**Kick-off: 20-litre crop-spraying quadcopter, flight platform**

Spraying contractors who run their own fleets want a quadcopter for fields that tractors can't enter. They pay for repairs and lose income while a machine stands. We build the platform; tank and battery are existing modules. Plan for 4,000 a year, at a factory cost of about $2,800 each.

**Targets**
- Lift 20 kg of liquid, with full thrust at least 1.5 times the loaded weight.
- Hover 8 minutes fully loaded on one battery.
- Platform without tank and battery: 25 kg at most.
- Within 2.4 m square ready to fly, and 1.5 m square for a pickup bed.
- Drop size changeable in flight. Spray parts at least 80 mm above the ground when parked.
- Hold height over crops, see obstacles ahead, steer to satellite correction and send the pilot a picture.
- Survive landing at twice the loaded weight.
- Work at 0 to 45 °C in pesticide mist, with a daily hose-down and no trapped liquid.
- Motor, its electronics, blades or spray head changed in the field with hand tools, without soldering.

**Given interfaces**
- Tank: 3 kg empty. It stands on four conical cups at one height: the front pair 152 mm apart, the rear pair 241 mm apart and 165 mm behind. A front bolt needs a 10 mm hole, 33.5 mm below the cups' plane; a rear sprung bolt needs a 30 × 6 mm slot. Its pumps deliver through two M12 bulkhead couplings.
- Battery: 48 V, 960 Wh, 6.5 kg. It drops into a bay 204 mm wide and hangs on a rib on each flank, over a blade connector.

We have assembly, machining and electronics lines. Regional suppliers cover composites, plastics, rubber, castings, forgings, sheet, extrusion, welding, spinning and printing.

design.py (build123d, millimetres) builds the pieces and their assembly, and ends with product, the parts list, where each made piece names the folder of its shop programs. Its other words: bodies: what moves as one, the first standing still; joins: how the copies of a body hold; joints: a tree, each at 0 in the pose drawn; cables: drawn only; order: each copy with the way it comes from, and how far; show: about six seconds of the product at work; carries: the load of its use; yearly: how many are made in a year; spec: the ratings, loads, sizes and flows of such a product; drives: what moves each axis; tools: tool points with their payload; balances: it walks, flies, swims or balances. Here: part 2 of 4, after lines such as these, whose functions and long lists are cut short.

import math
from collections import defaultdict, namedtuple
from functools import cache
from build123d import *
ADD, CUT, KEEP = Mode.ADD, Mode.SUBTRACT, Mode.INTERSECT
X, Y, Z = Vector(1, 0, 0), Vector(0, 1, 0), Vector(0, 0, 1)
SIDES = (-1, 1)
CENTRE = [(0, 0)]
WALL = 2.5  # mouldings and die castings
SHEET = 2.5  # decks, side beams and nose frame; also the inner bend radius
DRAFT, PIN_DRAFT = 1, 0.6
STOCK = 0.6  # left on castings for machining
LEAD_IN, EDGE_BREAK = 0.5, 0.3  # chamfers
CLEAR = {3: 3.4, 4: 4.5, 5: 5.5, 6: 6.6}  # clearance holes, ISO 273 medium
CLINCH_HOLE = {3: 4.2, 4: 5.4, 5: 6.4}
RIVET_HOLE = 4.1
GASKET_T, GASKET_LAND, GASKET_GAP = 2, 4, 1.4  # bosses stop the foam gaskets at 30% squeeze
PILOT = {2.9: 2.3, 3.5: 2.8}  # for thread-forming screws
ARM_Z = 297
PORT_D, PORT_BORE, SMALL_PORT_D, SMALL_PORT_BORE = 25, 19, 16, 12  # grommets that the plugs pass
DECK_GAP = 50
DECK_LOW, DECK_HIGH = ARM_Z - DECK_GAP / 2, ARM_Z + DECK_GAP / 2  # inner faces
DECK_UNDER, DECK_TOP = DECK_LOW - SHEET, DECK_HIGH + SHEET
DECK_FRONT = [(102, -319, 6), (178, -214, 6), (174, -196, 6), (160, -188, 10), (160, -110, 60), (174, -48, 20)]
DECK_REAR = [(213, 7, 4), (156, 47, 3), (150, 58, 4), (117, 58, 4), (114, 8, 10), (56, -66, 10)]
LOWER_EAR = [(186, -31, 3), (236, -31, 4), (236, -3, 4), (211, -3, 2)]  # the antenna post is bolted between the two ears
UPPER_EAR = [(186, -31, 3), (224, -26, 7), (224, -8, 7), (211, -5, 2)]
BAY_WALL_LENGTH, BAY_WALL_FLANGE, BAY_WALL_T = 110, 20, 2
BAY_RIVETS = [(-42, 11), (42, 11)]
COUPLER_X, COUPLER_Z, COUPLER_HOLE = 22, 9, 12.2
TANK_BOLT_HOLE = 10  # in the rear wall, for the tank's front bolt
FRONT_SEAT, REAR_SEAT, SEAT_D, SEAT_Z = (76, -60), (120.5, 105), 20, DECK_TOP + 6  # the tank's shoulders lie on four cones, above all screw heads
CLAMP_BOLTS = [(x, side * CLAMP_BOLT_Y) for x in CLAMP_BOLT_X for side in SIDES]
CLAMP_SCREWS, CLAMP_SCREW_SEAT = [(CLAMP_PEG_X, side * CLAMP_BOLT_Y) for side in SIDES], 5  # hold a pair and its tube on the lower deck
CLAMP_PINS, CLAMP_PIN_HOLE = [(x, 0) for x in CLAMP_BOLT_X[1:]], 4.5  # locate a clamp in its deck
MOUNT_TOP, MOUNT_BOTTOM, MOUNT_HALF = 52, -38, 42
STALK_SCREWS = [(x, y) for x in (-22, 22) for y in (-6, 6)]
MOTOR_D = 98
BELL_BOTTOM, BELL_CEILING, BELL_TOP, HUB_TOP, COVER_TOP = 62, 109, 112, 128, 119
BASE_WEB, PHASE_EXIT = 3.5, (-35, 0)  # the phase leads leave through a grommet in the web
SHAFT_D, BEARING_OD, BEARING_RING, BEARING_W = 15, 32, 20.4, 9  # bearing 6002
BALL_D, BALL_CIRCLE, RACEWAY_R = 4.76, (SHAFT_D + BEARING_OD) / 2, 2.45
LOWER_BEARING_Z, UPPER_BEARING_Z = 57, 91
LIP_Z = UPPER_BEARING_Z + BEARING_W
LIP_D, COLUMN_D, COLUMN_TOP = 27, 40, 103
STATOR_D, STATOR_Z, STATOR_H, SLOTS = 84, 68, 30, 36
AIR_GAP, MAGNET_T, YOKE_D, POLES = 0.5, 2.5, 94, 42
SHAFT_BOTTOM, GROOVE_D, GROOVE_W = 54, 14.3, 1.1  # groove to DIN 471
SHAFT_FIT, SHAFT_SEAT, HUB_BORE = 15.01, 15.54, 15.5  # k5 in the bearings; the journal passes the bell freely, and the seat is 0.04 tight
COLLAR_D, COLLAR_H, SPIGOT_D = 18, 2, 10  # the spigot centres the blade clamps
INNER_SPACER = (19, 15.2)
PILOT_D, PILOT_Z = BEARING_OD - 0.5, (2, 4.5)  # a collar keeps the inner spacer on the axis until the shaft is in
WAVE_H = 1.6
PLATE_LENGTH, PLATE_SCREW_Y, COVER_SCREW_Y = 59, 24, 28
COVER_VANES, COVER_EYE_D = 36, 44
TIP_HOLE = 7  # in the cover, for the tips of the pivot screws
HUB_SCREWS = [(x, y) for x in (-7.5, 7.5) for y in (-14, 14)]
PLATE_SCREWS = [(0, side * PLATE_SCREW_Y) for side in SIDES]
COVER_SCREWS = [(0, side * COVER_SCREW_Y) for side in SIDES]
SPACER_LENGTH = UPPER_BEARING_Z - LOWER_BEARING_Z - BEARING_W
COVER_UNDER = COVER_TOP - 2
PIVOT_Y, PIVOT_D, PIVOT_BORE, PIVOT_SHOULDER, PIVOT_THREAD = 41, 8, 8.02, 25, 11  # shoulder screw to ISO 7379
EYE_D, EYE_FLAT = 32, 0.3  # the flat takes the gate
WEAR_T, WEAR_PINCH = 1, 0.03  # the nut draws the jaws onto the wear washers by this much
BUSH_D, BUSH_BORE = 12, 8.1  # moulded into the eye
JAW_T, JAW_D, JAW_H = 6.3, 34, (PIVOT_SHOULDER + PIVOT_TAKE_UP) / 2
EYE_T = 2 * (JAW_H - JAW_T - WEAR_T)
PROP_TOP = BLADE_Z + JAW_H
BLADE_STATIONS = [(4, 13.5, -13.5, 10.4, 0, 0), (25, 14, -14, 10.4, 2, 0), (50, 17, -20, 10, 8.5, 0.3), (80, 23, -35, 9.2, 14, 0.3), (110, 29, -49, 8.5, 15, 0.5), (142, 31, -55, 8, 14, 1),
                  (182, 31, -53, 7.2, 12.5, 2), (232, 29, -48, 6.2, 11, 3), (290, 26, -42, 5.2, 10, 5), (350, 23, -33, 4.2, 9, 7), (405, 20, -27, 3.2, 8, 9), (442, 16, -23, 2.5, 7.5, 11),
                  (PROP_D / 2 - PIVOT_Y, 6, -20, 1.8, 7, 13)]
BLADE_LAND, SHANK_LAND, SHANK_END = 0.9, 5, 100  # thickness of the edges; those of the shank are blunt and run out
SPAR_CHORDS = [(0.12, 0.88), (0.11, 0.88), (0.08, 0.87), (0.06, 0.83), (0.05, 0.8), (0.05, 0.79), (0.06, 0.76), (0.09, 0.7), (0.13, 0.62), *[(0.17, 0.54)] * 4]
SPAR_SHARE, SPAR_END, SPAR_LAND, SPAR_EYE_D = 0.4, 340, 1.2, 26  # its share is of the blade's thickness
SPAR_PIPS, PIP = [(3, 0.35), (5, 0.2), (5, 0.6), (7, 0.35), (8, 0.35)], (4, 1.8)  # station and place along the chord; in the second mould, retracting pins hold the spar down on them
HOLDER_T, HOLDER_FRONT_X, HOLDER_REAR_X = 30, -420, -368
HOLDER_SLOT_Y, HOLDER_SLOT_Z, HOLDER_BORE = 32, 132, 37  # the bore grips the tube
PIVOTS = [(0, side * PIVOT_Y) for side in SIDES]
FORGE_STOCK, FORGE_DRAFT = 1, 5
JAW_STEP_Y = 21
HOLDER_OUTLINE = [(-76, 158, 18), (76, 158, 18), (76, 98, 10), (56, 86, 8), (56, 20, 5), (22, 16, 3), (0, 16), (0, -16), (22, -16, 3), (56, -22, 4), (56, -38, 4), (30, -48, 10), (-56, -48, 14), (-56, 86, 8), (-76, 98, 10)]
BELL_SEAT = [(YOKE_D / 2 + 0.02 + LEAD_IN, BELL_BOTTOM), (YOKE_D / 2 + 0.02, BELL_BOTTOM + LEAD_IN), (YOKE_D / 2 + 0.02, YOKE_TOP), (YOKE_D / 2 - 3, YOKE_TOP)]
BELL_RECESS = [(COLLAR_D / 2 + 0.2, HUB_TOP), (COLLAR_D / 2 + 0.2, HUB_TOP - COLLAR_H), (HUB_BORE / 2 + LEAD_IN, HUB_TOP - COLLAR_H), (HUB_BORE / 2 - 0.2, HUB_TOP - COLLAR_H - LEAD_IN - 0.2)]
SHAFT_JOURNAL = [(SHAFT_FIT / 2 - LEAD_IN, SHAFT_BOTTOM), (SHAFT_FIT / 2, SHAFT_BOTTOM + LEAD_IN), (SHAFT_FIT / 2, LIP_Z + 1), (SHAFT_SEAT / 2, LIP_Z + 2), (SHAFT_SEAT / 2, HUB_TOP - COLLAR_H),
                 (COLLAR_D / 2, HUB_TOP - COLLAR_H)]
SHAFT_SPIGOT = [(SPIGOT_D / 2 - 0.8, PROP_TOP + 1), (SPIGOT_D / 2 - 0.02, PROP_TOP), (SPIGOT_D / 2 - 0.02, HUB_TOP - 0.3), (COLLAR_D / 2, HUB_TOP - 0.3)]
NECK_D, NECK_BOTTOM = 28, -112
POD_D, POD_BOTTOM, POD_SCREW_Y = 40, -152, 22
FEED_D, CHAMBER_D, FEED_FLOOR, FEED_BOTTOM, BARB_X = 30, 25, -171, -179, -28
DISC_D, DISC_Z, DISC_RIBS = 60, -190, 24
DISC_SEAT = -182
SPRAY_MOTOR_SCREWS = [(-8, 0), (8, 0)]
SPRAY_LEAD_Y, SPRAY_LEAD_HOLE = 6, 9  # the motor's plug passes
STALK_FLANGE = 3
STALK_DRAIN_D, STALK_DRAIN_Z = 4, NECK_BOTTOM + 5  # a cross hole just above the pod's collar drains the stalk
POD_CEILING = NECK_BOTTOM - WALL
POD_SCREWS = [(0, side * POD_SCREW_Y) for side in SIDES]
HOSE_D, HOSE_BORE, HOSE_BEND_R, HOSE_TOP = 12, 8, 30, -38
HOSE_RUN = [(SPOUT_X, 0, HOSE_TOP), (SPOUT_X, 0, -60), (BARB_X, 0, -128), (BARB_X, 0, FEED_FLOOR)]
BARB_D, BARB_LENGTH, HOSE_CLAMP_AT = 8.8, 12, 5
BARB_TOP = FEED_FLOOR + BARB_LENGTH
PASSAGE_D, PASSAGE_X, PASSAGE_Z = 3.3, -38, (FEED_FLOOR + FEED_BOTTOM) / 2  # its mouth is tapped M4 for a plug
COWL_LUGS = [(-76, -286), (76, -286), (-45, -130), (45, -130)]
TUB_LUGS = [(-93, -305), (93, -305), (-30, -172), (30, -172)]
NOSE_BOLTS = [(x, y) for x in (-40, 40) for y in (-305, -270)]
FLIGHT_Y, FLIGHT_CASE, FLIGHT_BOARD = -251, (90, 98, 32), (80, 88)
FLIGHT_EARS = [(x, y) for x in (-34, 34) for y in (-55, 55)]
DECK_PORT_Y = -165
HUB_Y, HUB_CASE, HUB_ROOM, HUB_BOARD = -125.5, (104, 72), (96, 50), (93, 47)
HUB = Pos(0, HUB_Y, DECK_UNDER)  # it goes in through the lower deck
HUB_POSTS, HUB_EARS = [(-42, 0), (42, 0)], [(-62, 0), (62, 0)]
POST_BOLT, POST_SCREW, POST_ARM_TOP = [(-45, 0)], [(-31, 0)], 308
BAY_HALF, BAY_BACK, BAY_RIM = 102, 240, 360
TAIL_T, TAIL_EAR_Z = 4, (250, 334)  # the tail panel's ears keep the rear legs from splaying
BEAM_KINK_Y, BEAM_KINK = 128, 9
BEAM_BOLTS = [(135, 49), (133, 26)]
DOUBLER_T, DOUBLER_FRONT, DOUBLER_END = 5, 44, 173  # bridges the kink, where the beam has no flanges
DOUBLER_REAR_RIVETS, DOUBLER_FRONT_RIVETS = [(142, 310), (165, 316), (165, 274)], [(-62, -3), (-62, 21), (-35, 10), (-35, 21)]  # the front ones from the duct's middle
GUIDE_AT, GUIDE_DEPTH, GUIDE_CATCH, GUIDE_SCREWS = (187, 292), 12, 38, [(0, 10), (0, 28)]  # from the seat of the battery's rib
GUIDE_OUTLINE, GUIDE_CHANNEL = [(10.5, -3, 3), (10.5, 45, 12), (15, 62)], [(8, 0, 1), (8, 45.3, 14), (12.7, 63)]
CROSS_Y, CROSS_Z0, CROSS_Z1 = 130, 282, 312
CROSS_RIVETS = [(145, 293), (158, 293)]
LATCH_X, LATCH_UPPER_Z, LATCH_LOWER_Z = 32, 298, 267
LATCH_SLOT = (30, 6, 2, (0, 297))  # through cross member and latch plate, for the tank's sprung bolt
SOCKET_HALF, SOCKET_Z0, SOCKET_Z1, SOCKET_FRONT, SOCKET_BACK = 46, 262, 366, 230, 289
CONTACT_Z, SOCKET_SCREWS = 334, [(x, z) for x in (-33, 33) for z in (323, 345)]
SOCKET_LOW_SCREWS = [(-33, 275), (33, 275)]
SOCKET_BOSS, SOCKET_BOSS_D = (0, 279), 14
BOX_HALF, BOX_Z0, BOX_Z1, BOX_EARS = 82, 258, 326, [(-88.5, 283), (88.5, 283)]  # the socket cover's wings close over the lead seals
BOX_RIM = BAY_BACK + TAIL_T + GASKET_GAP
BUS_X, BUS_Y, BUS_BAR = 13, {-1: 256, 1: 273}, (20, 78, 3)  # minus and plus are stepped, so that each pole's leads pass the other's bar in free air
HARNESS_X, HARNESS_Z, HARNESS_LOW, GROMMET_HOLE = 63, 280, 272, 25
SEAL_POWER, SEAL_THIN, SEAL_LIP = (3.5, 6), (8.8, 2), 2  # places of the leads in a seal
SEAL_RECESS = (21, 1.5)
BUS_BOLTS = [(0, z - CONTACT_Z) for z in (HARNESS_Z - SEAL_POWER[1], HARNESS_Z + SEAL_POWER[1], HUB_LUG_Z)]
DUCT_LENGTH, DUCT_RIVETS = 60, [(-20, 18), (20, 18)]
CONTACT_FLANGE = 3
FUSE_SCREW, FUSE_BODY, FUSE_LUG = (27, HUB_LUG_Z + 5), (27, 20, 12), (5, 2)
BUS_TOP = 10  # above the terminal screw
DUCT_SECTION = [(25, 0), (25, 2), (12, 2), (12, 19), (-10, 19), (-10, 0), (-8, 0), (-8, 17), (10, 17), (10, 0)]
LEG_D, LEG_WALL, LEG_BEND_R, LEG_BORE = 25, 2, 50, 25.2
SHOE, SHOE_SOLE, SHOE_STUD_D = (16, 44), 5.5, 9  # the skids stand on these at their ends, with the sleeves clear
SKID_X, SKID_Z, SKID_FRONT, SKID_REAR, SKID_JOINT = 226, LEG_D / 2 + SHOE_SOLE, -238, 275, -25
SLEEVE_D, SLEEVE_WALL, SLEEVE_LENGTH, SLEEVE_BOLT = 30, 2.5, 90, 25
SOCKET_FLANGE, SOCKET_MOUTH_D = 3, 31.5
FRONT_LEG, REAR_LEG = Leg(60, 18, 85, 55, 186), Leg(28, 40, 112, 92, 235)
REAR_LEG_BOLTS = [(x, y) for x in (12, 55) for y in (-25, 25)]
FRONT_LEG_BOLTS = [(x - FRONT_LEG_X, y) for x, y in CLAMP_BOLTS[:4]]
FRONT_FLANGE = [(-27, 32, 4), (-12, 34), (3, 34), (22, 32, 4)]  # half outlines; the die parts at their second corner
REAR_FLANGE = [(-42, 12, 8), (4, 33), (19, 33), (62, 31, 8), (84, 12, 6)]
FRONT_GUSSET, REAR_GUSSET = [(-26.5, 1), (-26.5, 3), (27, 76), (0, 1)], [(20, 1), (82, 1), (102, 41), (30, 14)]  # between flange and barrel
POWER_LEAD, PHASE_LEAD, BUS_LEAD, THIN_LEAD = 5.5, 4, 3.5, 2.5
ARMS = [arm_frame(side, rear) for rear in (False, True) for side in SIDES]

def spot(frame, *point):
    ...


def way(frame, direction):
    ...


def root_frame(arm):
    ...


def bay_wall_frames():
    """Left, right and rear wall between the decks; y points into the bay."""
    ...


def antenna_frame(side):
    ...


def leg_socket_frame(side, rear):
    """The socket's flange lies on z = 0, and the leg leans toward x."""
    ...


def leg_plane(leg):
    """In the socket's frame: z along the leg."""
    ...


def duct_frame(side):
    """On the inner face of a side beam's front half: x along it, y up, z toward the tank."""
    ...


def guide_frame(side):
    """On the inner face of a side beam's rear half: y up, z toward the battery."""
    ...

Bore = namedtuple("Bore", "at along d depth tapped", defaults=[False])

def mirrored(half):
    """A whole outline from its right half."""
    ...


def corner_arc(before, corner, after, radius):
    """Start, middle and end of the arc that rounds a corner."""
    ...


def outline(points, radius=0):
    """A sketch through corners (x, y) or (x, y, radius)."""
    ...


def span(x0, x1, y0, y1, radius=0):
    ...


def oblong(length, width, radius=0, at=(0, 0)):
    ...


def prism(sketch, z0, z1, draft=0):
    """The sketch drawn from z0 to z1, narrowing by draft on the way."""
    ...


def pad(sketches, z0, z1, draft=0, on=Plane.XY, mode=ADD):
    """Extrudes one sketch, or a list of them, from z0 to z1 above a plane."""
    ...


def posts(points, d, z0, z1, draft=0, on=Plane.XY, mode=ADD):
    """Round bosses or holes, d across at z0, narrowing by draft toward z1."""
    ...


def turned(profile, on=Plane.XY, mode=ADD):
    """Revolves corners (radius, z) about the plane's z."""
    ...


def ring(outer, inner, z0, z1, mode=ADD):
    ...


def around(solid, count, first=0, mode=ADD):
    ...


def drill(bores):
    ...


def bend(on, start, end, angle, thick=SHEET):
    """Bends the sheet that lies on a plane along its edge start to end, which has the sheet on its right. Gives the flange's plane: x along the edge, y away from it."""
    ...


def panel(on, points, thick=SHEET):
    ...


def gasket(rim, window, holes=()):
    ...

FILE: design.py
@cache
def bell_casting():
    outer, ceiling = MOTOR_D / 2, BELL_CEILING
    with BuildPart() as bell:
        turned([(YOKE_D / 2 - 0.3, BELL_BOTTOM - STOCK), (outer + 0.4, BELL_BOTTOM - STOCK), (outer - 0.3, BELL_TOP, 1), (11.5, BELL_TOP), (11, HUB_TOP + STOCK), (5.8, HUB_TOP + STOCK),
                (6.9, LIP_Z - STOCK), (9.8, LIP_Z - STOCK), (10.4, ceiling, 1.5), (YOKE_D / 2 - 1.5, ceiling, 1.5)])
        posts(HUB_SCREWS, 10.4, BELL_TOP - 1, HUB_TOP + STOCK, 1.5)
        for x, y in HUB_SCREWS:  # ribs tie the bosses to the hub
            pad(span(9, 15, -4, 4), BELL_TOP - 1, HUB_TOP + STOCK, 1.5, on=Plane((0, 0, 0), x_dir=(x, y, 0)))
        posts(HUB_SCREWS, 3.8, HUB_TOP + STOCK, ceiling - 1, 1.5, mode=CUT)
        posts(COVER_SCREWS, 7, ceiling + 1, ceiling - 3.5, 3)
        around(prism(outline([(23, -7), (41, -15), (41, 15), (23, 7)], 3), BELL_TOP + 1, ceiling - 1, 4), 6, mode=CUT)  # leaves six spokes
    return bell.part


def bell_bores():
    return [Bore((*p, HUB_TOP), -Z, 5, 21, True) for p in HUB_SCREWS] + [Bore((*p, BELL_TOP), -Z, 3, 8, True) for p in COVER_SCREWS]


def make_motor_bell():
    with BuildPart() as bell:
        add(bell_casting())
        pad(oblong(140, 140), BELL_BOTTOM, HUB_TOP, mode=KEEP)
        turned([(0, BELL_BOTTOM), *BELL_SEAT, (20, LIP_Z), (0, LIP_Z)], mode=CUT)
        posts(CENTRE, HUB_BORE, LIP_Z, HUB_TOP, mode=CUT)
        turned([(0, HUB_TOP), *BELL_RECESS, (0, BELL_RECESS[-1][1])], mode=CUT)
        drill(bell_bores())
    return bell.part


def make_motor_shaft():
    with BuildPart() as shaft:
        turned([(0, SHAFT_BOTTOM), *SHAFT_JOURNAL, *SHAFT_SPIGOT[::-1], (0, PROP_TOP + 1)])
        ring(SHAFT_D + 2, GROOVE_D, LOWER_BEARING_Z - GROOVE_W, LOWER_BEARING_Z, CUT)
    return shaft.part


def plain_ring(outer, inner, height, edge=0):
    with BuildPart() as hoop:
        ring(outer, inner, 0, height)
        if edge:
            chamfer(hoop.edges().filter_by(GeomType.CIRCLE), edge)
    return hoop.part


def make_inner_spacer():
    with BuildPart() as spacer:
        add(plain_ring(*INNER_SPACER, SPACER_LENGTH, EDGE_BREAK))
        ring(PILOT_D, INNER_SPACER[0], *PILOT_Z)
    return spacer.part


def make_bearing_inner_ring():
    with BuildPart() as inner:
        add(plain_ring(BEARING_RING, SHAFT_D, BEARING_W))
        with Locations((0, 0, BEARING_W / 2)):
            Torus(BALL_CIRCLE / 2, RACEWAY_R, mode=CUT)
    return inner.part


def make_bearing_outer_ring():
    with BuildPart() as outer:
        add(plain_ring(BEARING_OD, BEARING_RING + 0.5, BEARING_W, 0.3))
        with Locations((0, 0, BEARING_W / 2)):
            Torus(BALL_CIRCLE / 2, BALL_D / 2)  # the row of balls
    return outer.part


def make_circlip():
    inner, lug, width, gap = GROOVE_D / 2, 3.6, 2.2, 3.3
    with BuildPart() as clip:
        with BuildSketch():
            with Locations((0, 0.2 * width)):
                Circle(inner + 0.8 * width)
            with Locations((0, -0.6 * inner)):
                Rectangle(3 * gap, inner + lug, align=(Align.CENTER, Align.MAX))
            Circle(inner + lug, mode=KEEP)
            Circle(inner, mode=CUT)
            Rectangle(gap, inner + 2 * lug, align=(Align.CENTER, Align.MAX), mode=CUT)
            with Locations((-gap, -8.4), (gap, -8.4)):
                Circle(0.85, mode=CUT)
        extrude(amount=1)
    return clip.part


def make_wave_washer():
    strip = 0.4
    wave = (WAVE_H - strip) / 2
    turns = [math.radians(10 * k) for k in range(36)]
    rims = [Edge.make_spline([(r * math.cos(a), r * math.sin(a), wave + wave * math.cos(3 * a)) for a in turns], periodic=True) for r in (13.2, 15.8)]
    with BuildPart() as washer:
        extrude(Face.make_surface_from_curves(*rims), amount=strip, dir=Z)
    return washer.part


def make_bearing_plate():
    spigot, top = BEARING_OD / 2 - 0.1, LOWER_BEARING_Z - WAVE_H
    with BuildPart() as plate:
        pad(outline([(0, -36, 5), (23, 0, 18), (0, 36, 5), (-23, 0, 18)]), MOUNT_TOP, MOUNT_TOP - WALL, 2)
        pad(oblong(60, PLATE_LENGTH), MOUNT_TOP, MOUNT_TOP - WALL, 2, mode=KEEP)
        turned([(spigot - 3, MOUNT_TOP), (spigot, MOUNT_TOP), (spigot - 0.1, top), (spigot - 2.8, top)])  # seat of the wave washer
        posts(PLATE_SCREWS, CLEAR[3], MOUNT_TOP - WALL, MOUNT_TOP, mode=CUT)
    return plate.part


def make_stator():
    yoke, shoe = 27, STATOR_D / 2
    with BuildPart() as stator:
        with BuildSketch():
            Circle(shoe)
            Circle(COLUMN_D / 2, mode=CUT)
            with PolarLocations(shoe, SLOTS, 180 / SLOTS):
                Rectangle(2 * (shoe - yoke - 2), 1, mode=CUT)  # what the coils leave of each slot
        extrude(amount=STATOR_H)
        for face, rise in ((0, -5), (STATOR_H, 5)):  # winding heads
            turned([(yoke, face), (shoe - 2, face), (shoe - 4, face + rise), (yoke + 1.5, face + rise)])
        turned([(0, 0), (COLUMN_D / 2 + LEAD_IN, 0), (COLUMN_D / 2 - 1, 1 + LEAD_IN), (0, 1 + LEAD_IN)], mode=CUT)
    return stator.part


def make_magnet_ring():
    inner = STATOR_D / 2 + AIR_GAP
    with BuildPart() as magnets:
        ring(YOKE_D, 2 * inner, 0, STATOR_H + 2)
        chamfer(magnets.edges().filter_by(GeomType.CIRCLE).group_by(SortBy.RADIUS)[-1], LEAD_IN)
        around(prism(span(inner - 1, inner + MAGNET_T, -0.6, 0.6), 0, STATOR_H + 2), POLES, mode=CUT)
    return magnets.part


def make_motor_cover():
    rim, eye = MOTOR_D / 2 - 0.4, COVER_EYE_D / 2
    with BuildPart() as cover:
        around(prism(outline([(36, -0.7), (rim + 1, -1.7), (rim + 1, 1.7), (36, 0.7)]), COVER_UNDER, BELL_TOP, DRAFT), COVER_VANES)  # fan vanes; their gaps are the slots round the rim
        turned([(0, BELL_TOP), (rim - 0.1, BELL_TOP), (rim, COVER_UNDER), (0, COVER_UNDER)], mode=KEEP)
        turned([(eye, BELL_TOP), (eye + 1.6, BELL_TOP), (eye + 1.8, COVER_UNDER), (rim - 2.4, COVER_UNDER), (rim - 2.6, COVER_TOP, 1.2), (eye + 0.15, COVER_TOP)])
        posts(COVER_SCREWS, 7, COVER_UNDER, BELL_TOP, DRAFT)
        posts(COVER_SCREWS, CLEAR[3], BELL_TOP, COVER_TOP, mode=CUT)
        posts(PIVOTS, TIP_HOLE, COVER_TOP, COVER_UNDER - 1, 2, mode=CUT)
    return cover.part


# ---------------------------------------------------------------- Propellers

@cache
def blade_clamp_forging():
    half, end = JAW_D / 2, PIVOT_Y + JAW_D / 2
    plan = outline(mirrored([(half, -end, 16.5), (half, -32, 14), (12.5, -23, 7), (15.5, -14, 8), (11.5, 0, 12), (15.5, 14, 8), (12.5, 23, 7), (half, 32, 14), (half, end, 16.5)]))
    pedestal = outline(mirrored([(10.5, -22, 3), (14, -14, 7), (10, 0, 13), (14, 14, 7), (10.5, 22, 3)]))
    with BuildPart() as forging:
        pad(plan, JAW_T / 2, -FORGE_STOCK, FORGE_DRAFT)
        pad(plan, JAW_T / 2, JAW_T + FORGE_STOCK, FORGE_DRAFT)
        pad(pedestal, JAW_T, JAW_H + FORGE_STOCK, FORGE_DRAFT)  # the pedestals of a pair meet between the blades
    return forging.part


def make_blade_clamp():
    with BuildPart() as clamp:
        add(blade_clamp_forging())
        pad(oblong(60, 140), 0, JAW_H, mode=KEEP)
        pad([span(-30, 30, side * JAW_STEP_Y, side * 70) for side in SIDES], JAW_T, JAW_H, mode=CUT)
        posts(PIVOTS, PIVOT_BORE, 0, JAW_H, mode=CUT)
        posts(CENTRE, SPIGOT_D, 0, JAW_H, mode=CUT)
        posts(HUB_SCREWS, CLEAR[5], 0, JAW_H, mode=CUT)
    return clamp.part


def blade_camber(station, along):
    """The point of a station's camber line, along running from 0 at the leading edge to 1 at the trailing edge."""
    x, lead, trail, _, pitch, drop = station
    arch = 0.05 * (lead - trail) * min(x / 110, 1) * 4 * along * (1 - along)
    y = lead + (trail - lead) * along
    return Vector(x, y, y * math.tan(math.radians(pitch)) + arch - drop)


def aerofoil(station, lead, trail, thickness, land):
    """A section round the stretch of a station's camber line from lead to trail."""
    steps, fullness = (0, 0.04, 0.14, 0.33, 0.56, 0.8, 1), (0, 0.45, 0.82, 1, 0.85, 0.47, 0)
    skins = [[blade_camber(station, lead + (trail - lead) * s) + Z * side * (land + (thickness - land) * f) / 2 for s, f in zip(steps, fullness)] for side in SIDES]
    curves = [Edge.make_spline(skin, parameters=list(range(len(steps)))) for skin in skins]
    return Wire([curves[0], Edge.make_line(skins[0][-1], skins[1][-1]), curves[1], Edge.make_line(skins[1][0], skins[0][0])])


def blade_eye(d, thickness):
    turned([(0, -thickness / 2), (d / 2 - 0.2, -thickness / 2), (d / 2, 0), (d / 2 - 0.2, thickness / 2), (0, thickness / 2)], on=Plane(Rot(0, 0, 180)))
    pad(span(-d, EYE_FLAT - d / 2, -9, 9), -thickness, thickness, mode=CUT)


@cache
def blade_body():
    """Solid from eye to tip: the section's stiffness in torsion keeps flutter above the motor's speed."""
    with BuildPart() as body:
        add(Solid.make_loft([aerofoil(station, 0, 1, station[3], max(BLADE_LAND, SHANK_LAND * (1 - station[0] / SHANK_END))) for station in BLADE_STATIONS]))
        blade_eye(EYE_D, EYE_T)
        posts(CENTRE, BUSH_D, -EYE_T, EYE_T, mode=CUT)
    return body.part


@cache
def spar_body():
    with BuildPart() as body:
        add(Solid.make_loft([aerofoil(station, *chord, SPAR_SHARE * station[3], SPAR_LAND) for station, chord in zip(BLADE_STATIONS, SPAR_CHORDS)]))
        split(bisect_by=Plane.YZ.offset(SPAR_END), keep=Keep.BOTTOM)
        blade_eye(SPAR_EYE_D, SPAR_SHARE * EYE_T)
        for station, along in SPAR_PIPS:
            pad(oblong(*PIP), 0, -EYE_T / 2, 3, on=Plane(blade_camber(BLADE_STATIONS[station], along)))
    return body.part


def other_hand(piece):
    with BuildPart() as image:
        add(piece)
        mirror(about=Plane.XZ, mode=Mode.REPLACE)
    return image.part


@cache
def make_blade_spar_ccw():
    with BuildPart() as spar:
        add(spar_body())
        add(blade_body(), mode=KEEP)  # the pips end flush with the underside
    return spar.part


def make_blade_spar_cw():
    return other_hand(make_blade_spar_ccw())


@cache
def make_blade_ccw():
    with BuildPart() as blade:
        add(blade_body())
        add(spar_body(), mode=CUT)
    return blade.part


def make_blade_cw():
    return other_hand(make_blade_ccw())


def make_blade_bush():
    with BuildPart() as bush:
        ring(BUSH_D, BUSH_BORE, -EYE_T / 2, EYE_T / 2)
    return bush.part


def make_wear_washer():
    return plain_ring(EYE_D - 3, PIVOT_D + 0.2, WEAR_T + WEAR_PINCH)


def make_pivot_screw():
    shoulder, tip = -PIVOT_SHOULDER, -PIVOT_SHOULDER - PIVOT_THREAD
    with BuildPart() as screw:
        turned([(0, 5.5), (6, 5.5), (6.5, 5), (6.5, 0), (4, 0), (4, shoulder), (2.3, shoulder), (2.3, shoulder - 2.6), (3, shoulder - 2.6), (3, tip + 0.6), (2.4, tip), (0, tip)])
        hexagon(4, 5.5, 2.2, CUT)
    return screw.part


def make_blade_holder():
    with BuildPart() as holder:
        for side in SIDES:
            face = side * HOLDER_T / 2
            pad(outline(HOLDER_OUTLINE), 0, face, 2, on=Plane.YZ)
            posts(CENTRE, HOLDER_BORE, 0, face, -1, on=Plane.YZ, mode=CUT)
            pad([oblong(58, 14, 6, (y * HOLDER_SLOT_Y, HOLDER_SLOT_Z)) for y in SIDES], face, 0, 2, on=Plane.YZ, mode=CUT)
    return holder.part


# ---------------------------------------------------------------- Atomizers

def spray_motor_holes(z0, z1):
    """Cored from z0."""
    posts(SPRAY_MOTOR_SCREWS, CLEAR[3], z1, z0, -3, mode=CUT)
    posts([(0, SPRAY_LEAD_Y)], SPRAY_LEAD_HOLE, z1, z0, -3, mode=CUT)


def stalk_hollow(mode):
    neck = NECK_D / 2
    turned([(0, MOUNT_BOTTOM), (neck + 3, MOUNT_BOTTOM), (neck - 1.7, MOUNT_BOTTOM - 25, 20), (neck - 2.4, NECK_BOTTOM + WALL), (0, NECK_BOTTOM + WALL)], mode=mode)


@cache
def stalk_casting():
    under, neck = MOUNT_BOTTOM - STALK_FLANGE, NECK_D / 2
    with BuildPart() as stalk:
        pad(outline(mirrored([(36, under + 1), (35, under - 8), (neck - 2, under - 34)])), -5, 5, on=Plane.XZ)  # gussets
        pad(oblong(90, 3.6), under + 1, under - 36, DRAFT, mode=KEEP)
        pad(oblong(78, 40, 12), MOUNT_BOTTOM, under, 2)
        turned([(0, under), (neck + 5, under), (neck + 0.7, under - 22, 20), (neck, NECK_BOTTOM), (0, NECK_BOTTOM)])
        stalk_hollow(CUT)
        posts(STALK_SCREWS, CLEAR[3], MOUNT_BOTTOM, under, -3, mode=CUT)
        spray_motor_holes(NECK_BOTTOM, NECK_BOTTOM + WALL)
    return stalk.part


def stalk_bores():
    return [Bore((0, -NECK_D / 2, STALK_DRAIN_Z), Y, STALK_DRAIN_D, NECK_D + 1)]


def make_atomizer_stalk():
    with BuildPart() as stalk:
        add(stalk_casting())
        drill(stalk_bores())
    return stalk.part


def pod_hollow(mode):
    turned([(0, POD_CEILING), (NECK_D / 2 + 1, POD_CEILING), (POD_D / 2 - 2.8, NECK_BOTTOM - 7, 3), (POD_D / 2 - 2.2, POD_BOTTOM), (0, POD_BOTTOM)], mode=mode)


@cache
def pod_casting():
    """The motor is screwed to its ceiling; pod and stalk lead the heat into the downwash."""
    neck, pod_r = NECK_D / 2, POD_D / 2
    with BuildPart() as pod:
        turned([(0, NECK_BOTTOM), (neck + 0.15, NECK_BOTTOM), (neck + 0.3, NECK_BOTTOM + 3), (neck + 2, NECK_BOTTOM + 3), (pod_r - 0.6, NECK_BOTTOM - 6, 6), (pod_r, POD_BOTTOM), (0, POD_BOTTOM)])
        posts(POD_SCREWS, 7, POD_BOTTOM, POD_BOTTOM + 13, DRAFT)
        pod_hollow(CUT)
        spray_motor_holes(NECK_BOTTOM, POD_CEILING)
    return pod.part


def pod_bores():
    return [Bore((*p, POD_BOTTOM), Z, 3, 7, True) for p in POD_SCREWS]


def make_atomizer_pod():
    with BuildPart() as pod:
        add(pod_casting())
        drill(pod_bores())
        drill([Bore(b.at, Z, 2.5, b.depth + 1) for b in pod_bores()])
    return pod.part


def feed_hollow(mode):
    turned([(0, POD_BOTTOM), (POD_D / 2 - 2.2, POD_BOTTOM), (FEED_D / 2 - 2, FEED_FLOOR + 2), (3.9, FEED_FLOOR + 2), (3.8, FEED_BOTTOM - 1), (0, FEED_BOTTOM - 1)], mode=mode)


def make_atomizer_feed():
    lip = POD_BOTTOM - WALL
    with BuildPart() as feed:
        turned([(0, POD_BOTTOM), (POD_D / 2, POD_BOTTOM), (POD_D / 2 - 0.1, lip), (FEED_D / 2, FEED_FLOOR), (0, FEED_FLOOR)])
        pad(oblong(8, 2 * POD_SCREW_Y + 8, 3.5), POD_BOTTOM, lip, 2)
        posts(CENTRE, 10.6, FEED_FLOOR, FEED_BOTTOM - 1, DRAFT)  # sleeve that keeps the liquid off the shaft
        ring(CHAMBER_D - 0.3, CHAMBER_D - 3, FEED_FLOOR - 0.8, FEED_FLOOR)  # locates the inlet for welding
        feed_hollow(CUT)
        posts(POD_SCREWS, CLEAR[3], POD_BOTTOM, lip, mode=CUT)
        posts(POD_SCREWS, 6, lip, FEED_FLOOR, -DRAFT, mode=CUT)
    return feed.part


def inlet_hollow(mode):
    floor = FEED_BOTTOM + 1.7
    posts([(BARB_X, 0)], 4, BARB_TOP, PASSAGE_Z, 0.5, mode=mode)
    posts(CENTRE, CHAMBER_D, FEED_FLOOR, floor, 2, mode=mode)
    posts(CENTRE, 16, floor, FEED_BOTTOM, 2, mode=mode)


@cache
def inlet_moulding():
    """The liquid comes down the spigot, runs inward under the feed's floor and falls round the sleeve onto the disc."""
    barb = [(BARB_X, 0)]
    with BuildPart() as inlet:
        turned([(0, FEED_FLOOR), (FEED_D / 2, FEED_FLOOR), (FEED_D / 2 - 0.2, FEED_BOTTOM, 1), (0, FEED_BOTTOM)])
        pad(span(PASSAGE_X, -10, -4.6, 4.6, 1), FEED_FLOOR, FEED_BOTTOM, DRAFT)
        posts(barb, BARB_D, FEED_FLOOR, BARB_TOP, 1.5)  # for hose of 8 mm bore
        inlet_hollow(CUT)
        inlet_passage(CUT)
    return inlet.part


def inlet_passage(mode, start=PASSAGE_X - 1):
    posts([(0, PASSAGE_Z)], PASSAGE_D, start, -11, on=Plane.YZ, mode=mode)


def inlet_bores():
    return [Bore((PASSAGE_X, 0, PASSAGE_Z), X, 4, 9.5, True)]


def make_atomizer_inlet():
    with BuildPart() as inlet:
        add(inlet_moulding())
        drill(inlet_bores())
    return inlet.part


def make_spray_motor_base():
    with BuildPart() as base:
        turned([(0, 0), (13, 0), (13, -5), (6, -5), (6, -7), (11, -7), (11, -21), (3.05, -21), (3.05, -2), (0, -2)])
        posts(SPRAY_MOTOR_SCREWS, 3, 0, -4.5, mode=CUT)
    return base.part


def disc_flat():
    return span(2, 4, -3, 3)

def make_spray_motor_rotor():
    seat, under = DISC_SEAT - POD_CEILING, DISC_Z - POD_CEILING
    with BuildPart() as rotor:
        turned([(0, -3), (3, -3), (3, -22), (11.4, -22), (11.4, -6), (14, -6), (14, -23), (12, -25), (3, -25), (3, seat), (2.5, seat), (2.5, under + 1), (2, under + 1), (2, under - 6), (0, under - 6)])
        pad(disc_flat(), seat, under + 1, mode=CUT)
    return rotor.part


def make_atomizer_disc():
    rim = DISC_D / 2
    with BuildPart() as bore:
        posts(CENTRE, 5.1, DISC_Z, DISC_SEAT)
        pad(Pos(0.05, 0) * disc_flat(), DISC_Z, DISC_SEAT, mode=CUT)
    with BuildPart() as disc:
        around(prism(span(13, rim - 0.6, -0.6, 0.6), DISC_Z + 1.5, DISC_Z + 5, 2), DISC_RIBS)  # channels between the ribs
        turned([(rim - 5.2, DISC_Z + 5), (rim - 5, DISC_Z + 3), (rim - 3.6, DISC_Z + 3), (rim - 3.4, DISC_Z + 5)], mode=CUT)  # groove that cuts the film into drops
        turned([(0, DISC_Z), (rim, DISC_Z), (rim - 0.1, DISC_Z + 2), (5.2, DISC_Z + 2, 1), (5, DISC_SEAT), (0, DISC_SEAT)])
        add(bore.part, mode=CUT)
    return disc.part


def barbed_tail(bore, z0):
    """Corners of a tail with two barbs, from z0 downward."""
    r, step = bore / 2, BARB_LENGTH / 4
    return [(r + 0.1, z0), (r + 0.1, z0 - 2 * step), (r + 0.4, z0 - 2 * step), (r, z0 - 3 * step), (r + 0.4, z0 - 3 * step), (r - 0.1, z0 - BARB_LENGTH)]


def make_hose_union():
    nut = [(2.2, 12), (3, 12), (3, 3), (4, 3), (4, 12), (5.4, 12), (5.8, 11), (5.8, 2), (6.5, 2), (6.5, 0)]  # its cap nut grips the arm's hose
    with BuildPart() as union:
        turned([*nut, *barbed_tail(HOSE_BORE, 0), (2.2, -BARB_LENGTH)])
    return union.part


def make_atomizer_hose():
    with BuildPart() as hose:
        with BuildLine():
            FilletPolyline(*HOSE_RUN, radius=HOSE_BEND_R)
        with BuildSketch(Plane(HOSE_RUN[0], z_dir=-Z)):
            Circle(HOSE_D / 2)
            Circle(HOSE_BORE / 2, mode=CUT)
        sweep()
    return hose.part


def make_hose_clamp():
    closed, band, half = HOSE_D - 0.4, 0.5, 2.5
    with BuildPart() as clamp:
        posts(CENTRE, closed + 2 * band, -half, half)
        pad(span(-2.5, 2.5, 0, closed / 2 + 3, 1), -half, half)
        posts(CENTRE, closed, -half, half, mode=CUT)
        pad(span(-2, 2, closed / 2 + band, closed / 2 + 3 - band, 0.5), -half, half, mode=CUT)
    return clamp.part


# ---------------------------------------------------------------- Deck

def plan(frame, points):
    """Where points of a frame lie, seen from above."""
    return [tuple(spot(frame, *p))[:2] for p in points]


FLIGHT_FEET = plan(Pos(0, FLIGHT_Y), FLIGHT_EARS)
HUB_FEET = plan(HUB, HUB_EARS)
CLAMP_FEET = [p for arm in ARMS for p in plan(root_frame(arm), CLAMP_SCREWS)]
UPPER_DECK_NUTS = COWL_LUGS + FLIGHT_FEET + mirrored([FRONT_SEAT])


def deck_holes(z):
    """The holes that both decks share."""
    bolts = [p for arm in ARMS for p in plan(root_frame(arm), CLAMP_BOLTS)] + mirrored(BEAM_BOLTS + plan(antenna_frame(1), POST_BOLT))
    posts(bolts, CLEAR[5], z, z + SHEET, mode=CUT)
    posts([p for arm in ARMS for p in plan(root_frame(arm), CLAMP_PINS)], CLAMP_PIN_HOLE, z, z + SHEET, mode=CUT)
    posts([p for wall in bay_wall_frames() for p in plan(wall, BAY_RIVETS)], RIVET_HOLE, z, z + SHEET, mode=CUT)


def make_upper_deck():
    with BuildPart() as deck:
        panel(Plane.XY.offset(DECK_HIGH), mirrored(DECK_FRONT + UPPER_EAR + DECK_REAR))
        deck_holes(DECK_HIGH)
        posts(UPPER_DECK_NUTS, CLINCH_HOLE[4], DECK_HIGH, DECK_TOP, mode=CUT)
        posts([(0, DECK_PORT_Y)], GROMMET_HOLE, DECK_HIGH, DECK_TOP, mode=CUT)
        for arm in ARMS:  # rows of slots across each arm's line
            rows = [(-22, 11), (-76, 16), (-165, 16)] if arm.rear else [(-16, 11)]
            pad([oblong(8, 2 * y - 6, 2, (x, side * y)) for x, y in rows for side in SIDES], DECK_GAP / 2, DECK_GAP / 2 + SHEET, on=Plane(root_frame(arm)), mode=CUT)
    return deck.part


def make_lower_deck():
    with BuildPart() as deck:
        panel(Plane.XY.offset(DECK_UNDER), mirrored(DECK_FRONT + LOWER_EAR + DECK_REAR))
        deck_holes(DECK_UNDER)
        posts(TUB_LUGS + HUB_FEET + CLAMP_FEET, CLINCH_HOLE[4], DECK_UNDER, DECK_LOW, mode=CUT)
        posts(NOSE_BOLTS, CLINCH_HOLE[5], DECK_UNDER, DECK_LOW, mode=CUT)
        posts(mirrored(plan(antenna_frame(1), POST_SCREW)), 3.8, DECK_UNDER, DECK_LOW, mode=CUT)
        pad(oblong(HUB_CASE[0] + 2, HUB_CASE[1] + 2, 5, (0, HUB_Y)), DECK_UNDER, DECK_LOW, mode=CUT)
    return deck.part


def bay_wall_bores(couplers):
    rivets = [Bore((x, y, side * DECK_GAP / 2), Z * -side, RIVET_HOLE, BAY_WALL_T + 1) for x, y in BAY_RIVETS for side in SIDES]
    for_tank = [*(Bore((side * COUPLER_X, 0, COUPLER_Z), Y, COUPLER_HOLE, BAY_WALL_T + 1) for side in SIDES), Bore((0, 0, 0), Y, TANK_BOLT_HOLE, BAY_WALL_T + 1)]
    return rivets + for_tank if couplers else rivets


def bay_wall(couplers):
    half = DECK_GAP / 2
    with BuildPart() as wall:
        pad(span(0, BAY_WALL_FLANGE, -half, half), -BAY_WALL_LENGTH / 2, BAY_WALL_LENGTH / 2, on=Plane.YZ)
        pad(span(BAY_WALL_T, BAY_WALL_FLANGE, BAY_WALL_T - half, half - BAY_WALL_T), -BAY_WALL_LENGTH, BAY_WALL_LENGTH, on=Plane.YZ, mode=CUT)
        drill(bay_wall_bores(couplers))
    return wall.part


def make_side_wall():
    return bay_wall(False)


def make_rear_wall():
    return bay_wall(True)


def make_hose_coupler():
    with BuildPart() as coupler:
        turned([(2.5, -20), (3, -20), (3, -11), (4, -11), (4, -20), (5.3, -20), (5.3, -10), (6, -10), (6, 0), (8, 0), (8, 16), (5, 16), (5, 4), (2.5, 4)])
        hexagon(17, 0, 4)
        posts(CENTRE, 5, -20, 16, mode=CUT)
    return coupler.part


def tank_seat(height):
    r, hole, tip = SEAT_D / 2, CLEAR[4] / 2, height + 7
    with BuildPart() as seat:
        turned([(hole, 0), (6, 0), (6.1, height - 2, 0.5), (r - 2.1, height - 2, 0.5), (r - 1.9, 0), (r, 0), (r - 0.2, height, 1), (7, height, 0.5), (5.5, tip, 0.6), (4.3, tip), (4.1, WALL), (hole, WALL)])
    return seat.part


def make_front_tank_seat():
    return tank_seat(SEAT_Z - DECK_TOP)


def make_rear_tank_seat():
    return tank_seat(SEAT_Z - DECK_HIGH)


# ---------------------------------------------------------------- Tail

def rear_leg_bolts(side):
    return [spot(leg_socket_frame(side, True), *p) for p in REAR_LEG_BOLTS]


@cache
def make_side_beam_right():
    wall = Plane.YZ.offset(BAY_HALF)
    low, high, rim, length = DECK_LOW + 2 * SHEET, DECK_HIGH - 2 * SHEET, BAY_RIM - 2 * SHEET, 116
    tongue = [(0, 0), (0, 15, 2), (10, 23, 3), (46, 23, 3), (60, 12, 6), (72, 12, 6), (80, 20, 4), (length - 8, 20, 5), (length - 8, 0)]  # from the beam's front end
    with BuildPart() as beam:
        panel(wall, [(BEAM_KINK_Y, low), (BEAM_KINK_Y + 7, low), (150, 252, 10), (250, 225, 8), (296, 252, 8), (244, rim - 4, 3), (236, rim - 4), (236, rim), (170, rim), (170, rim - 4), (152, rim - 12, 10), (BEAM_KINK_Y + 7, high), (BEAM_KINK_Y, high)])
        panel(bend(wall, (170, rim), (236, rim), 90), [(0, 0), (66, 0), (66, 9, 4), (0, 9, 7)])
        front = bend(wall, (BEAM_KINK_Y, low), (BEAM_KINK_Y, high), BEAM_KINK)
        panel(front, [(0, 0), (high - low, 0), (high - low, length), (0, length)])
        panel(bend(front, (high - low, length), (high - low, 8), 90), tongue)
        panel(bend(front, (0, 8), (0, length), 90), [(length - 8 - p[0], *p[1:]) for p in tongue])
        posts(BEAM_BOLTS, CLINCH_HOLE[5], DECK_LOW, DECK_HIGH, mode=CUT)
        posts([REAR_SEAT], CLINCH_HOLE[4], ARM_Z, DECK_HIGH, mode=CUT)
        posts(GUIDE_SCREWS, CLINCH_HOLE[4], 0, -SHEET, on=Plane(guide_frame(1)), mode=CUT)
        posts(CROSS_RIVETS + DOUBLER_REAR_RIVETS, RIVET_HOLE, 0, SHEET, on=wall, mode=CUT)
        posts(DUCT_RIVETS + DOUBLER_FRONT_RIVETS, RIVET_HOLE, 1, -SHEET - 1, on=Plane(duct_frame(1)), mode=CUT)
        drill([Bore(at, -X, CLEAR[5], SHEET) for at in rear_leg_bolts(1)])
    return beam.part


def make_side_beam_left():
    with BuildPart() as beam:
        add(make_side_beam_right())
        mirror(about=Plane.YZ, mode=Mode.REPLACE)
    return beam.part


@cache
def make_doubler_right():
    face = Plane.YZ.offset(BAY_HALF + SHEET)
    low, high = DECK_LOW + 2 * SHEET + 1, DECK_HIGH - 2 * SHEET - 1
    kink = BEAM_KINK_Y + (2 * DOUBLER_T - SHEET) * math.tan(math.radians(BEAM_KINK / 2))
    with BuildPart() as doubler:
        panel(face, [(kink, low), (137, low, 5), (151, low - 12, 6), (DOUBLER_END, low - 12, 6), (DOUBLER_END, high + 8, 6), (145, high + 8, 6), (136, high, 5), (kink, high)], DOUBLER_T)
        front = bend(face, (kink, low), (kink, high), BEAM_KINK, DOUBLER_T)
        panel(front, [(0, 0), (high - low, 0), (high - low, DOUBLER_FRONT, 5), (0, DOUBLER_FRONT, 5)], DOUBLER_T)
        posts(CROSS_RIVETS + DOUBLER_REAR_RIVETS, RIVET_HOLE, 0, DOUBLER_T, on=face, mode=CUT)
        posts(DOUBLER_FRONT_RIVETS, RIVET_HOLE, 0, -SHEET - DOUBLER_T - 1, on=Plane(duct_frame(1)), mode=CUT)
    return doubler.part


def make_doubler_left():
    with BuildPart() as doubler:
        add(make_doubler_right())
        mirror(about=Plane.YZ, mode=Mode.REPLACE)
    return doubler.part


def make_battery_guide():
    """A rib on each flank of the battery slides down the channel onto its end, and the battery's pawl springs under the catch."""
    catch = GUIDE_DEPTH / 2
    with BuildPart() as guide:
        pad(outline(mirrored(GUIDE_OUTLINE)), 0, GUIDE_DEPTH, DRAFT)
        pad(outline(mirrored(GUIDE_CHANNEL)), GUIDE_DEPTH, WALL, DRAFT, mode=CUT)
        pad(span(-9, 9, GUIDE_CATCH, GUIDE_CATCH + WALL), WALL, catch, DRAFT)
        for x in (-4, 4):  # ramps lead the pawl over it
            pad(outline([(GUIDE_CATCH + 1, WALL), (GUIDE_CATCH + 16, WALL), (GUIDE_CATCH + 2, catch), (GUIDE_CATCH + 1, catch)]), x - 0.8, x + 0.8, on=Plane.YZ)
        posts(GUIDE_SCREWS, CLEAR[4], 0, WALL, mode=CUT)
    return guide.part


def across(y):
    """The upright plane at y: x across the machine, y up, z forward."""
    return Plane.XZ.offset(-y)


@cache
def tail_panel_bent():
    back = across(BAY_BACK + TAIL_T)
    edge, low, high = BAY_HALF - 2 * TAIL_T, *TAIL_EAR_Z
    ear = [(0, 0), (0, 15, 4), (high - low - 32, 37, 6), (high - low, 37, 6), (high - low, 0)]  # from its top
    with BuildPart() as tail:
        panel(back, mirrored([(edge, low), (edge, high), (edge - 3, high), (edge - 3, high + TAIL_T), (BAY_HALF - 0.5, high + TAIL_T), (BAY_HALF - 0.5, BAY_RIM - 3, 4), (SOCKET_HALF, SOCKET_Z1, 4)]), TAIL_T)
        panel(bend(back, (edge, high), (edge, low), -90, TAIL_T), ear, TAIL_T)
        panel(bend(back, (-edge, low), (-edge, high), -90, TAIL_T), [(high - low - p[0], *p[1:]) for p in ear], TAIL_T)
        pad(oblong(54, 28, 3, (0, CONTACT_Z)), 0, TAIL_T, on=back, mode=CUT)
        posts(SOCKET_SCREWS, 3.8, 0, TAIL_T, on=back, mode=CUT)
        posts([*SOCKET_LOW_SCREWS, FUSE_SCREW], CLINCH_HOLE[4], 0, TAIL_T, on=back, mode=CUT)
        posts(mirrored([(HARNESS_X, HARNESS_Z)]), GROMMET_HOLE, 0, TAIL_T, on=back, mode=CUT)
    return tail.part


def tail_panel_bores():
    """These lie close to the bends."""
    bolts = [Bore(at - X * side * SHEET, X * -side, CLEAR[5], TAIL_T) for side in SIDES for at in rear_leg_bolts(side) if at.Y > BAY_BACK]
    return bolts + [Bore((x, BAY_BACK, z), Y, CLINCH_HOLE[4], TAIL_T) for x, z in BOX_EARS]


def make_tail_panel():
    with BuildPart() as tail:
        add(tail_panel_bent())
        drill(tail_panel_bores())
    return tail.part


def make_cross_member():
    web = across(CROSS_Y + SHEET)
    edge, top = BAY_HALF - 2 * SHEET, CROSS_Z1 - 2 * SHEET
    ear_top = top - 3
    ear = [(0, 0), (ear_top - CROSS_Z0, 0), (ear_top - CROSS_Z0, 31, 4), (0, 31, 4)]
    with BuildPart() as member:
        panel(web, mirrored([(edge, CROSS_Z0), (edge, ear_top), (edge - 3, ear_top), (edge - 3, top)]))
        panel(bend(web, (3 - edge, top), (edge - 3, top), -90), [(0, 0), (2 * edge - 6, 0), (2 * edge - 6, 9, 3), (0, 9, 3)])
        panel(bend(web, (edge, ear_top), (edge, CROSS_Z0), -90), ear)
        panel(bend(web, (-edge, CROSS_Z0), (-edge, ear_top), -90), ear)
        posts(CROSS_RIVETS, RIVET_HOLE, -BAY_HALF, BAY_HALF, on=Plane.YZ, mode=CUT)
        posts(mirrored([(LATCH_X, LATCH_UPPER_Z)]), CLEAR[4], 0, SHEET, on=web, mode=CUT)
        pad(oblong(*LATCH_SLOT), 0, SHEET, on=web, mode=CUT)
    return member.part


def make_latch_plate():
    face = across(CROSS_Y + 2 * SHEET)
    with BuildPart() as plate:
        panel(face, mirrored([(40, 259, 2), (40, 306, 2)]))
        posts(mirrored([(LATCH_X, LATCH_UPPER_Z), (LATCH_X, LATCH_LOWER_Z)]), CLINCH_HOLE[4], 0, SHEET, on=face, mode=CUT)
        pad(oblong(*LATCH_SLOT), 0, SHEET, on=face, mode=CUT)
    return plate.part


def make_payload_socket():
    with BuildPart() as socket:
        pad(span(-38, 38, -7, 14, 2), 0, SHEET)
        pad(span(-24, 24, 5, 25, 2), SHEET, 19.5)
        pad(span(-20, 20, 14, 25), 5.5, 16.5, mode=CUT)  # the tank's plug enters from above as the tank is lowered
        pad(span(-3, 3, 14, 16), 16.5, 19.5, mode=CUT)  # drain
        posts(mirrored([(LATCH_X, 0)]), CLEAR[4], 0, SHEET, mode=CUT)
    return socket.part


def socket_plan(inset):
    return span(inset - SOCKET_HALF, SOCKET_HALF - inset, SOCKET_Z0 + inset, SOCKET_Z1 - inset, 7 - inset)


def make_socket_front():
    depth, back = BAY_BACK - SOCKET_FRONT, across(BAY_BACK)
    with BuildPart() as front:
        pad(socket_plan(0), 0, depth, 2, on=back)
        fillet(front.edges().group_by(Axis.Y)[0], 2.5)
        pad(socket_plan(WALL), 0, depth - WALL, 2, on=back, mode=CUT)
        posts(SOCKET_SCREWS, 8, depth - 1, CONTACT_FLANGE, DRAFT, on=back)
        posts(SOCKET_LOW_SCREWS, 9, depth - 1, 0, DRAFT, on=back)
        posts(SOCKET_SCREWS, 3.8, 0, depth, on=back, mode=CUT)
        posts(SOCKET_LOW_SCREWS, CLEAR[4], 0, depth, on=back, mode=CUT)
        posts([SOCKET_BOSS], SOCKET_BOSS_D, depth, depth + 1, 10, on=back)
        posts([SOCKET_BOSS], SOCKET_BOSS_D - 4, depth + 1, depth - 0.3, 10, on=back, mode=CUT)
        pad(oblong(53, 37, 3, (0, CONTACT_Z)), depth, depth - WALL, 2, on=back, mode=CUT)
    return front.part


def box_corners(inset):
    wing, neck = BOX_HALF - inset, SOCKET_HALF - inset
    return mirrored([(wing, BOX_Z0 + inset, 8 - inset), (wing, BOX_Z1 - inset, 8 - inset), (neck, BOX_Z1 - inset, 3 + inset), (neck, SOCKET_Z1 - inset, 7 - inset)])


def make_socket_cover():
    """A closed shell: all leads leave through the tail panel, so it comes off freely for the fuse."""
    depth, back = BOX_RIM - SOCKET_BACK, across(BOX_RIM)
    with BuildPart() as cover:
        pad(outline(box_corners(0)), 0, depth, 1.5, on=back)
        fillet(cover.edges().group_by(Axis.Y)[-1], 3)
        pad(oblong(2 * BOX_EARS[1][0] + 10, 11, 4, (0, BOX_EARS[1][1])), 0, -WALL, 2, on=back)
        pad(outline(box_corners(WALL)), 0, depth + WALL, 1.5, on=back, mode=CUT)
        posts(SOCKET_SCREWS, 7.4, GASKET_GAP, depth + 1, -DRAFT, on=back)
        posts(BOX_EARS, 9, 0, GASKET_GAP, 5, on=back)
        posts(SOCKET_SCREWS, PILOT[3.5], GASKET_GAP, -13, PIN_DRAFT, on=back, mode=CUT)
        posts(SOCKET_SCREWS, 5, depth, -15, DRAFT, on=back, mode=CUT)
        posts(BOX_EARS, CLEAR[4], GASKET_GAP, -WALL, -DRAFT, on=back, mode=CUT)
    return cover.part


SOCKET_GASKET = (box_corners(0), box_corners(GASKET_LAND))


def make_socket_gasket():
    return gasket(*SOCKET_GASKET)


def make_lead_seal():
    """Squeezed by 0.7 all round in the panel. It grips each lead by 0.4, which seals it and takes its pull off the lug."""
    hole, back = GROMMET_HOLE / 2, -TAIL_T - SEAL_LIP
    with BuildPart() as seal:
        turned([(0, SEAL_LIP), (hole + 2.3, SEAL_LIP, 0.8), (hole + 2.5, 0), (hole + 0.7, 0), (hole + 0.7, -TAIL_T), (hole + 1.4, -TAIL_T), (hole - 0.4, back), (0, back)])
        posts(CENTRE, SEAL_RECESS[0], back, back + SEAL_RECESS[1], 5, mode=CUT)  # lets the barb fold inward
        posts([(x * SEAL_POWER[0], y * SEAL_POWER[1]) for x in SIDES for y in SIDES], POWER_LEAD - 0.4, SEAL_LIP, back, -PIN_DRAFT, mode=CUT)
        posts([(SEAL_THIN[0], y * SEAL_THIN[1]) for y in SIDES], THIN_LEAD - 0.4, SEAL_LIP, back, -PIN_DRAFT, mode=CUT)
    return seal.part


def make_blanking_pin():
    with BuildPart() as pin:
        turned([(0, 2), (2, 2), (2, 0), *shank(THIN_LEAD, 7)])
    return pin.part


def make_battery_connector():
    with BuildPart() as connector:
        pad(oblong(76, 36, 4), 0, CONTACT_FLANGE)
        pad(oblong(52, 36, 3), CONTACT_FLANGE, 9)
        pad([oblong(2, 18, at=(6 * k - 21, 5)) for k in range(8)], 9, 21)  # power blades; the battery slides down over them
        pad([oblong(1.2, 7, at=(6 * k - 12, -12)) for k in range(5)], 9, 17)  # signal blades, in the lanes between those
        posts([(x, z - CONTACT_Z) for x, z in SOCKET_SCREWS], 3.8, 0, CONTACT_FLANGE, mode=CUT)
        for pole in SIDES:  # each bar lies in a groove, which keeps it from turning
            terminal, seat = (pole * BUS_X, 0), BAY_BACK - BUS_Y[pole]
            pad(span(-pole, pole * 2 * BUS_X, -13, 13, 2), seat - 2, 0)
            pad(oblong(BUS_BAR[0] + 0.4, 26, at=terminal), seat - 2, seat, mode=CUT)
            posts([terminal], 5, seat, seat + 12, mode=CUT)
    return connector.part


def bus_bar_bores():
    return [Bore((0, 0, BUS_BAR[2]), -Z, CLEAR[5], BUS_BAR[2]), *(Bore((*p, BUS_BAR[2]), -Z, CLINCH_HOLE[5], BUS_BAR[2]) for p in BUS_BOLTS)]


def make_bus_bar():
    width, length, thick = BUS_BAR
    with BuildPart() as bar:
        pad(span(-width / 2, width / 2, BUS_TOP - length, BUS_TOP), 0, thick)
        drill(bus_bar_bores())
    return bar.part


def make_lug(size):
    with BuildPart() as lug:
        posts(CENTRE, size.width, 0, size.palm)
        pad(span(0, 10, -size.barrel / 2, size.barrel / 2), 0, size.palm)
        posts([(0, size.barrel / 2)], size.barrel - 0.2, 8, size.reach, on=Plane.YZ)
        posts(CENTRE, 5.3, 0, size.palm, mode=CUT)
    return lug.part


def make_fuse_holder():
    (length, width, height), (lug, thick) = FUSE_BODY, FUSE_LUG
    with BuildPart() as holder:
        pad(span(lug, lug + length, -width / 2, width / 2, 2), 0, -height)
        pad(span(-lug, lug + 2, -lug, lug, 2), 0, -thick)
        posts(CENTRE, CLEAR[4], 0, -thick, mode=CUT)
    return holder.part


def make_grommet():
    hole = GROMMET_HOLE / 2
    with BuildPart() as grommet:
        turned([(hole - 3, 2), (hole + 3, 2, 0.8), (hole + 3, 0), (hole, 0), (hole, -SHEET), (hole + 3, -SHEET), (hole + 3, -SHEET - 2, 0.8), (hole - 3, -SHEET - 2)])
    return grommet.part


def make_motor_grommet():
    hole, bore = SMALL_PORT_D / 2, SMALL_PORT_BORE / 2
    with BuildPart() as grommet:
        turned([(bore, 2), (hole + 2, 2, 0.8), (hole + 2, 0), (hole, 0), (hole, -BASE_WEB), (hole + 0.8, -BASE_WEB), (hole - 0.4, -BASE_WEB - 2), (bore, -BASE_WEB - 2)])
    return grommet.part


def duct_bores():
    return [Bore((x, y, 2), -Z, RIVET_HOLE, 2) for x, y in DUCT_RIVETS]


def make_cable_duct():
    with BuildPart() as duct:
        pad(outline(DUCT_SECTION), -DUCT_LENGTH / 2, DUCT_LENGTH / 2, on=Plane.YZ)
        drill(duct_bores())
    return duct.part


# ---------------------------------------------------------------- Landing gear

def leg_socket_hollow(leg, mode):
    posts(CENTRE, 26, leg.floor - 3.5, -50, -1.5, on=leg_plane(leg), mode=mode)


@cache
def leg_socket_casting(rear):
    leg, half = (REAR_LEG, REAR_FLANGE) if rear else (FRONT_LEG, FRONT_FLANGE)
    axis = leg_plane(leg)
    with BuildPart() as socket:
        pad(outline(REAR_GUSSET if rear else FRONT_GUSSET), -6, 6, on=Plane.XZ)
        pad(oblong(160, 6.4 if rear else 5.4), 0 if rear else -15, leg.mouth, 0.8, on=axis, mode=KEEP)
        posts(CENTRE, SOCKET_MOUTH_D, leg.mouth, -45, -0.7, on=axis)
        pad(oblong(400, 400), 1, 200, mode=KEEP)
        pad(outline([*half, *((p[0], -p[1], *p[2:]) for p in reversed(half))]), 0, SOCKET_FLANGE)
        posts(CENTRE, LEG_BORE - 0.7, leg.mouth, leg.floor + STOCK, 1.2, on=axis, mode=CUT)
        leg_socket_hollow(leg, CUT)
    return socket.part


def leg_bolt_seat(leg):
    """Half the socket's width at its cross bolt."""
    return SOCKET_MOUTH_D / 2 + (leg.mouth - leg.bolt + 3) * math.tan(math.radians(0.7))


def leg_socket_bores(rear):
    leg, bolts = (REAR_LEG, REAR_LEG_BOLTS) if rear else (FRONT_LEG, FRONT_LEG_BOLTS)
    cross = Bore(leg_plane(leg).from_local_coords((0, leg_bolt_seat(leg), leg.bolt)), -Y, CLEAR[4], 2 * leg_bolt_seat(leg))
    return [cross, *(Bore((*p, 0), Z, CLEAR[5], SOCKET_FLANGE) for p in bolts)]


def leg_socket(rear):
    leg = REAR_LEG if rear else FRONT_LEG
    bore = LEG_BORE / 2  # for 25 mm tube
    with BuildPart() as socket:
        add(leg_socket_casting(rear))
        turned([(0, leg.floor), (bore, leg.floor), (bore, leg.mouth - LEAD_IN), (bore + 2 * LEAD_IN, leg.mouth + LEAD_IN), (0, leg.mouth + LEAD_IN)], on=leg_plane(leg), mode=CUT)
        drill(leg_socket_bores(rear))
    return socket.part


def make_front_leg_socket():
    return leg_socket(False)


def make_rear_leg_socket():
    return leg_socket(True)


def leg_frame(side, rear):
    return leg_socket_frame(side, rear) * leg_plane(REAR_LEG if rear else FRONT_LEG).location


def leg_corners(side, rear):
    """The centre line: floor of the socket, knee, end of the skid, joint."""
    leg, frame = REAR_LEG if rear else FRONT_LEG, leg_frame(side, rear)
    skid = (SKID_REAR, SKID_JOINT + 1) if rear else (SKID_FRONT, SKID_JOINT - 1)
    return [spot(frame, 0, 0, leg.floor), spot(frame, 0, 0, leg.knee), *(Vector(side * SKID_X, y, SKID_Z) for y in skid)]


def shoe_frame(side, rear):
    """On the floor, where the skid's straight run ends."""
    _, _, straight = corner_arc(*leg_corners(side, rear)[1:], LEG_BEND_R)
    return Pos(straight.X, straight.Y + (-SHOE[1] if rear else SHOE[1]) / 2, 0)


def leg_bores(side, rear):
    leg, frame = REAR_LEG if rear else FRONT_LEG, leg_frame(side, rear)
    joint = SKID_JOINT + (SLEEVE_BOLT if rear else -SLEEVE_BOLT)
    return [Bore(spot(frame, 0, LEG_D / 2, leg.bolt), way(frame, -Y), CLEAR[4], LEG_D + 1), Bore((side * SKID_X + LEG_D / 2, joint, SKID_Z), -X, CLEAR[4], LEG_D + 1),
            Bore(spot(shoe_frame(side, rear), 0, 0, SHOE_SOLE), Z, SHOE_STUD_D, 2 * LEG_WALL)]


def leg_tube(side, rear):
    corners = leg_corners(side, rear)
    with BuildPart() as leg:
        with BuildLine():
            FilletPolyline(*corners, radius=LEG_BEND_R)
        with BuildSketch(Plane(corners[0], z_dir=corners[1] - corners[0])):
            Circle(LEG_D / 2)
            Circle(LEG_D / 2 - LEG_WALL, mode=CUT)
        sweep()
        drill(leg_bores(side, rear))
    return leg.part


def make_front_leg_left():
    return leg_tube(-1, False)


def make_front_leg_right():
    return leg_tube(1, False)


def make_rear_leg_left():
    return leg_tube(-1, True)


def make_rear_leg_right():
    return leg_tube(1, True)


def sleeve_bores():
    return [Bore((SLEEVE_D / 2, 0, side * SLEEVE_BOLT), -X, CLEAR[4], SLEEVE_D + 1) for side in SIDES]


def make_skid_sleeve():
    with BuildPart() as sleeve:
        ring(SLEEVE_D, LEG_BORE, -SLEEVE_LENGTH / 2, SLEEVE_LENGTH / 2)
        drill(sleeve_bores())
    return sleeve.part
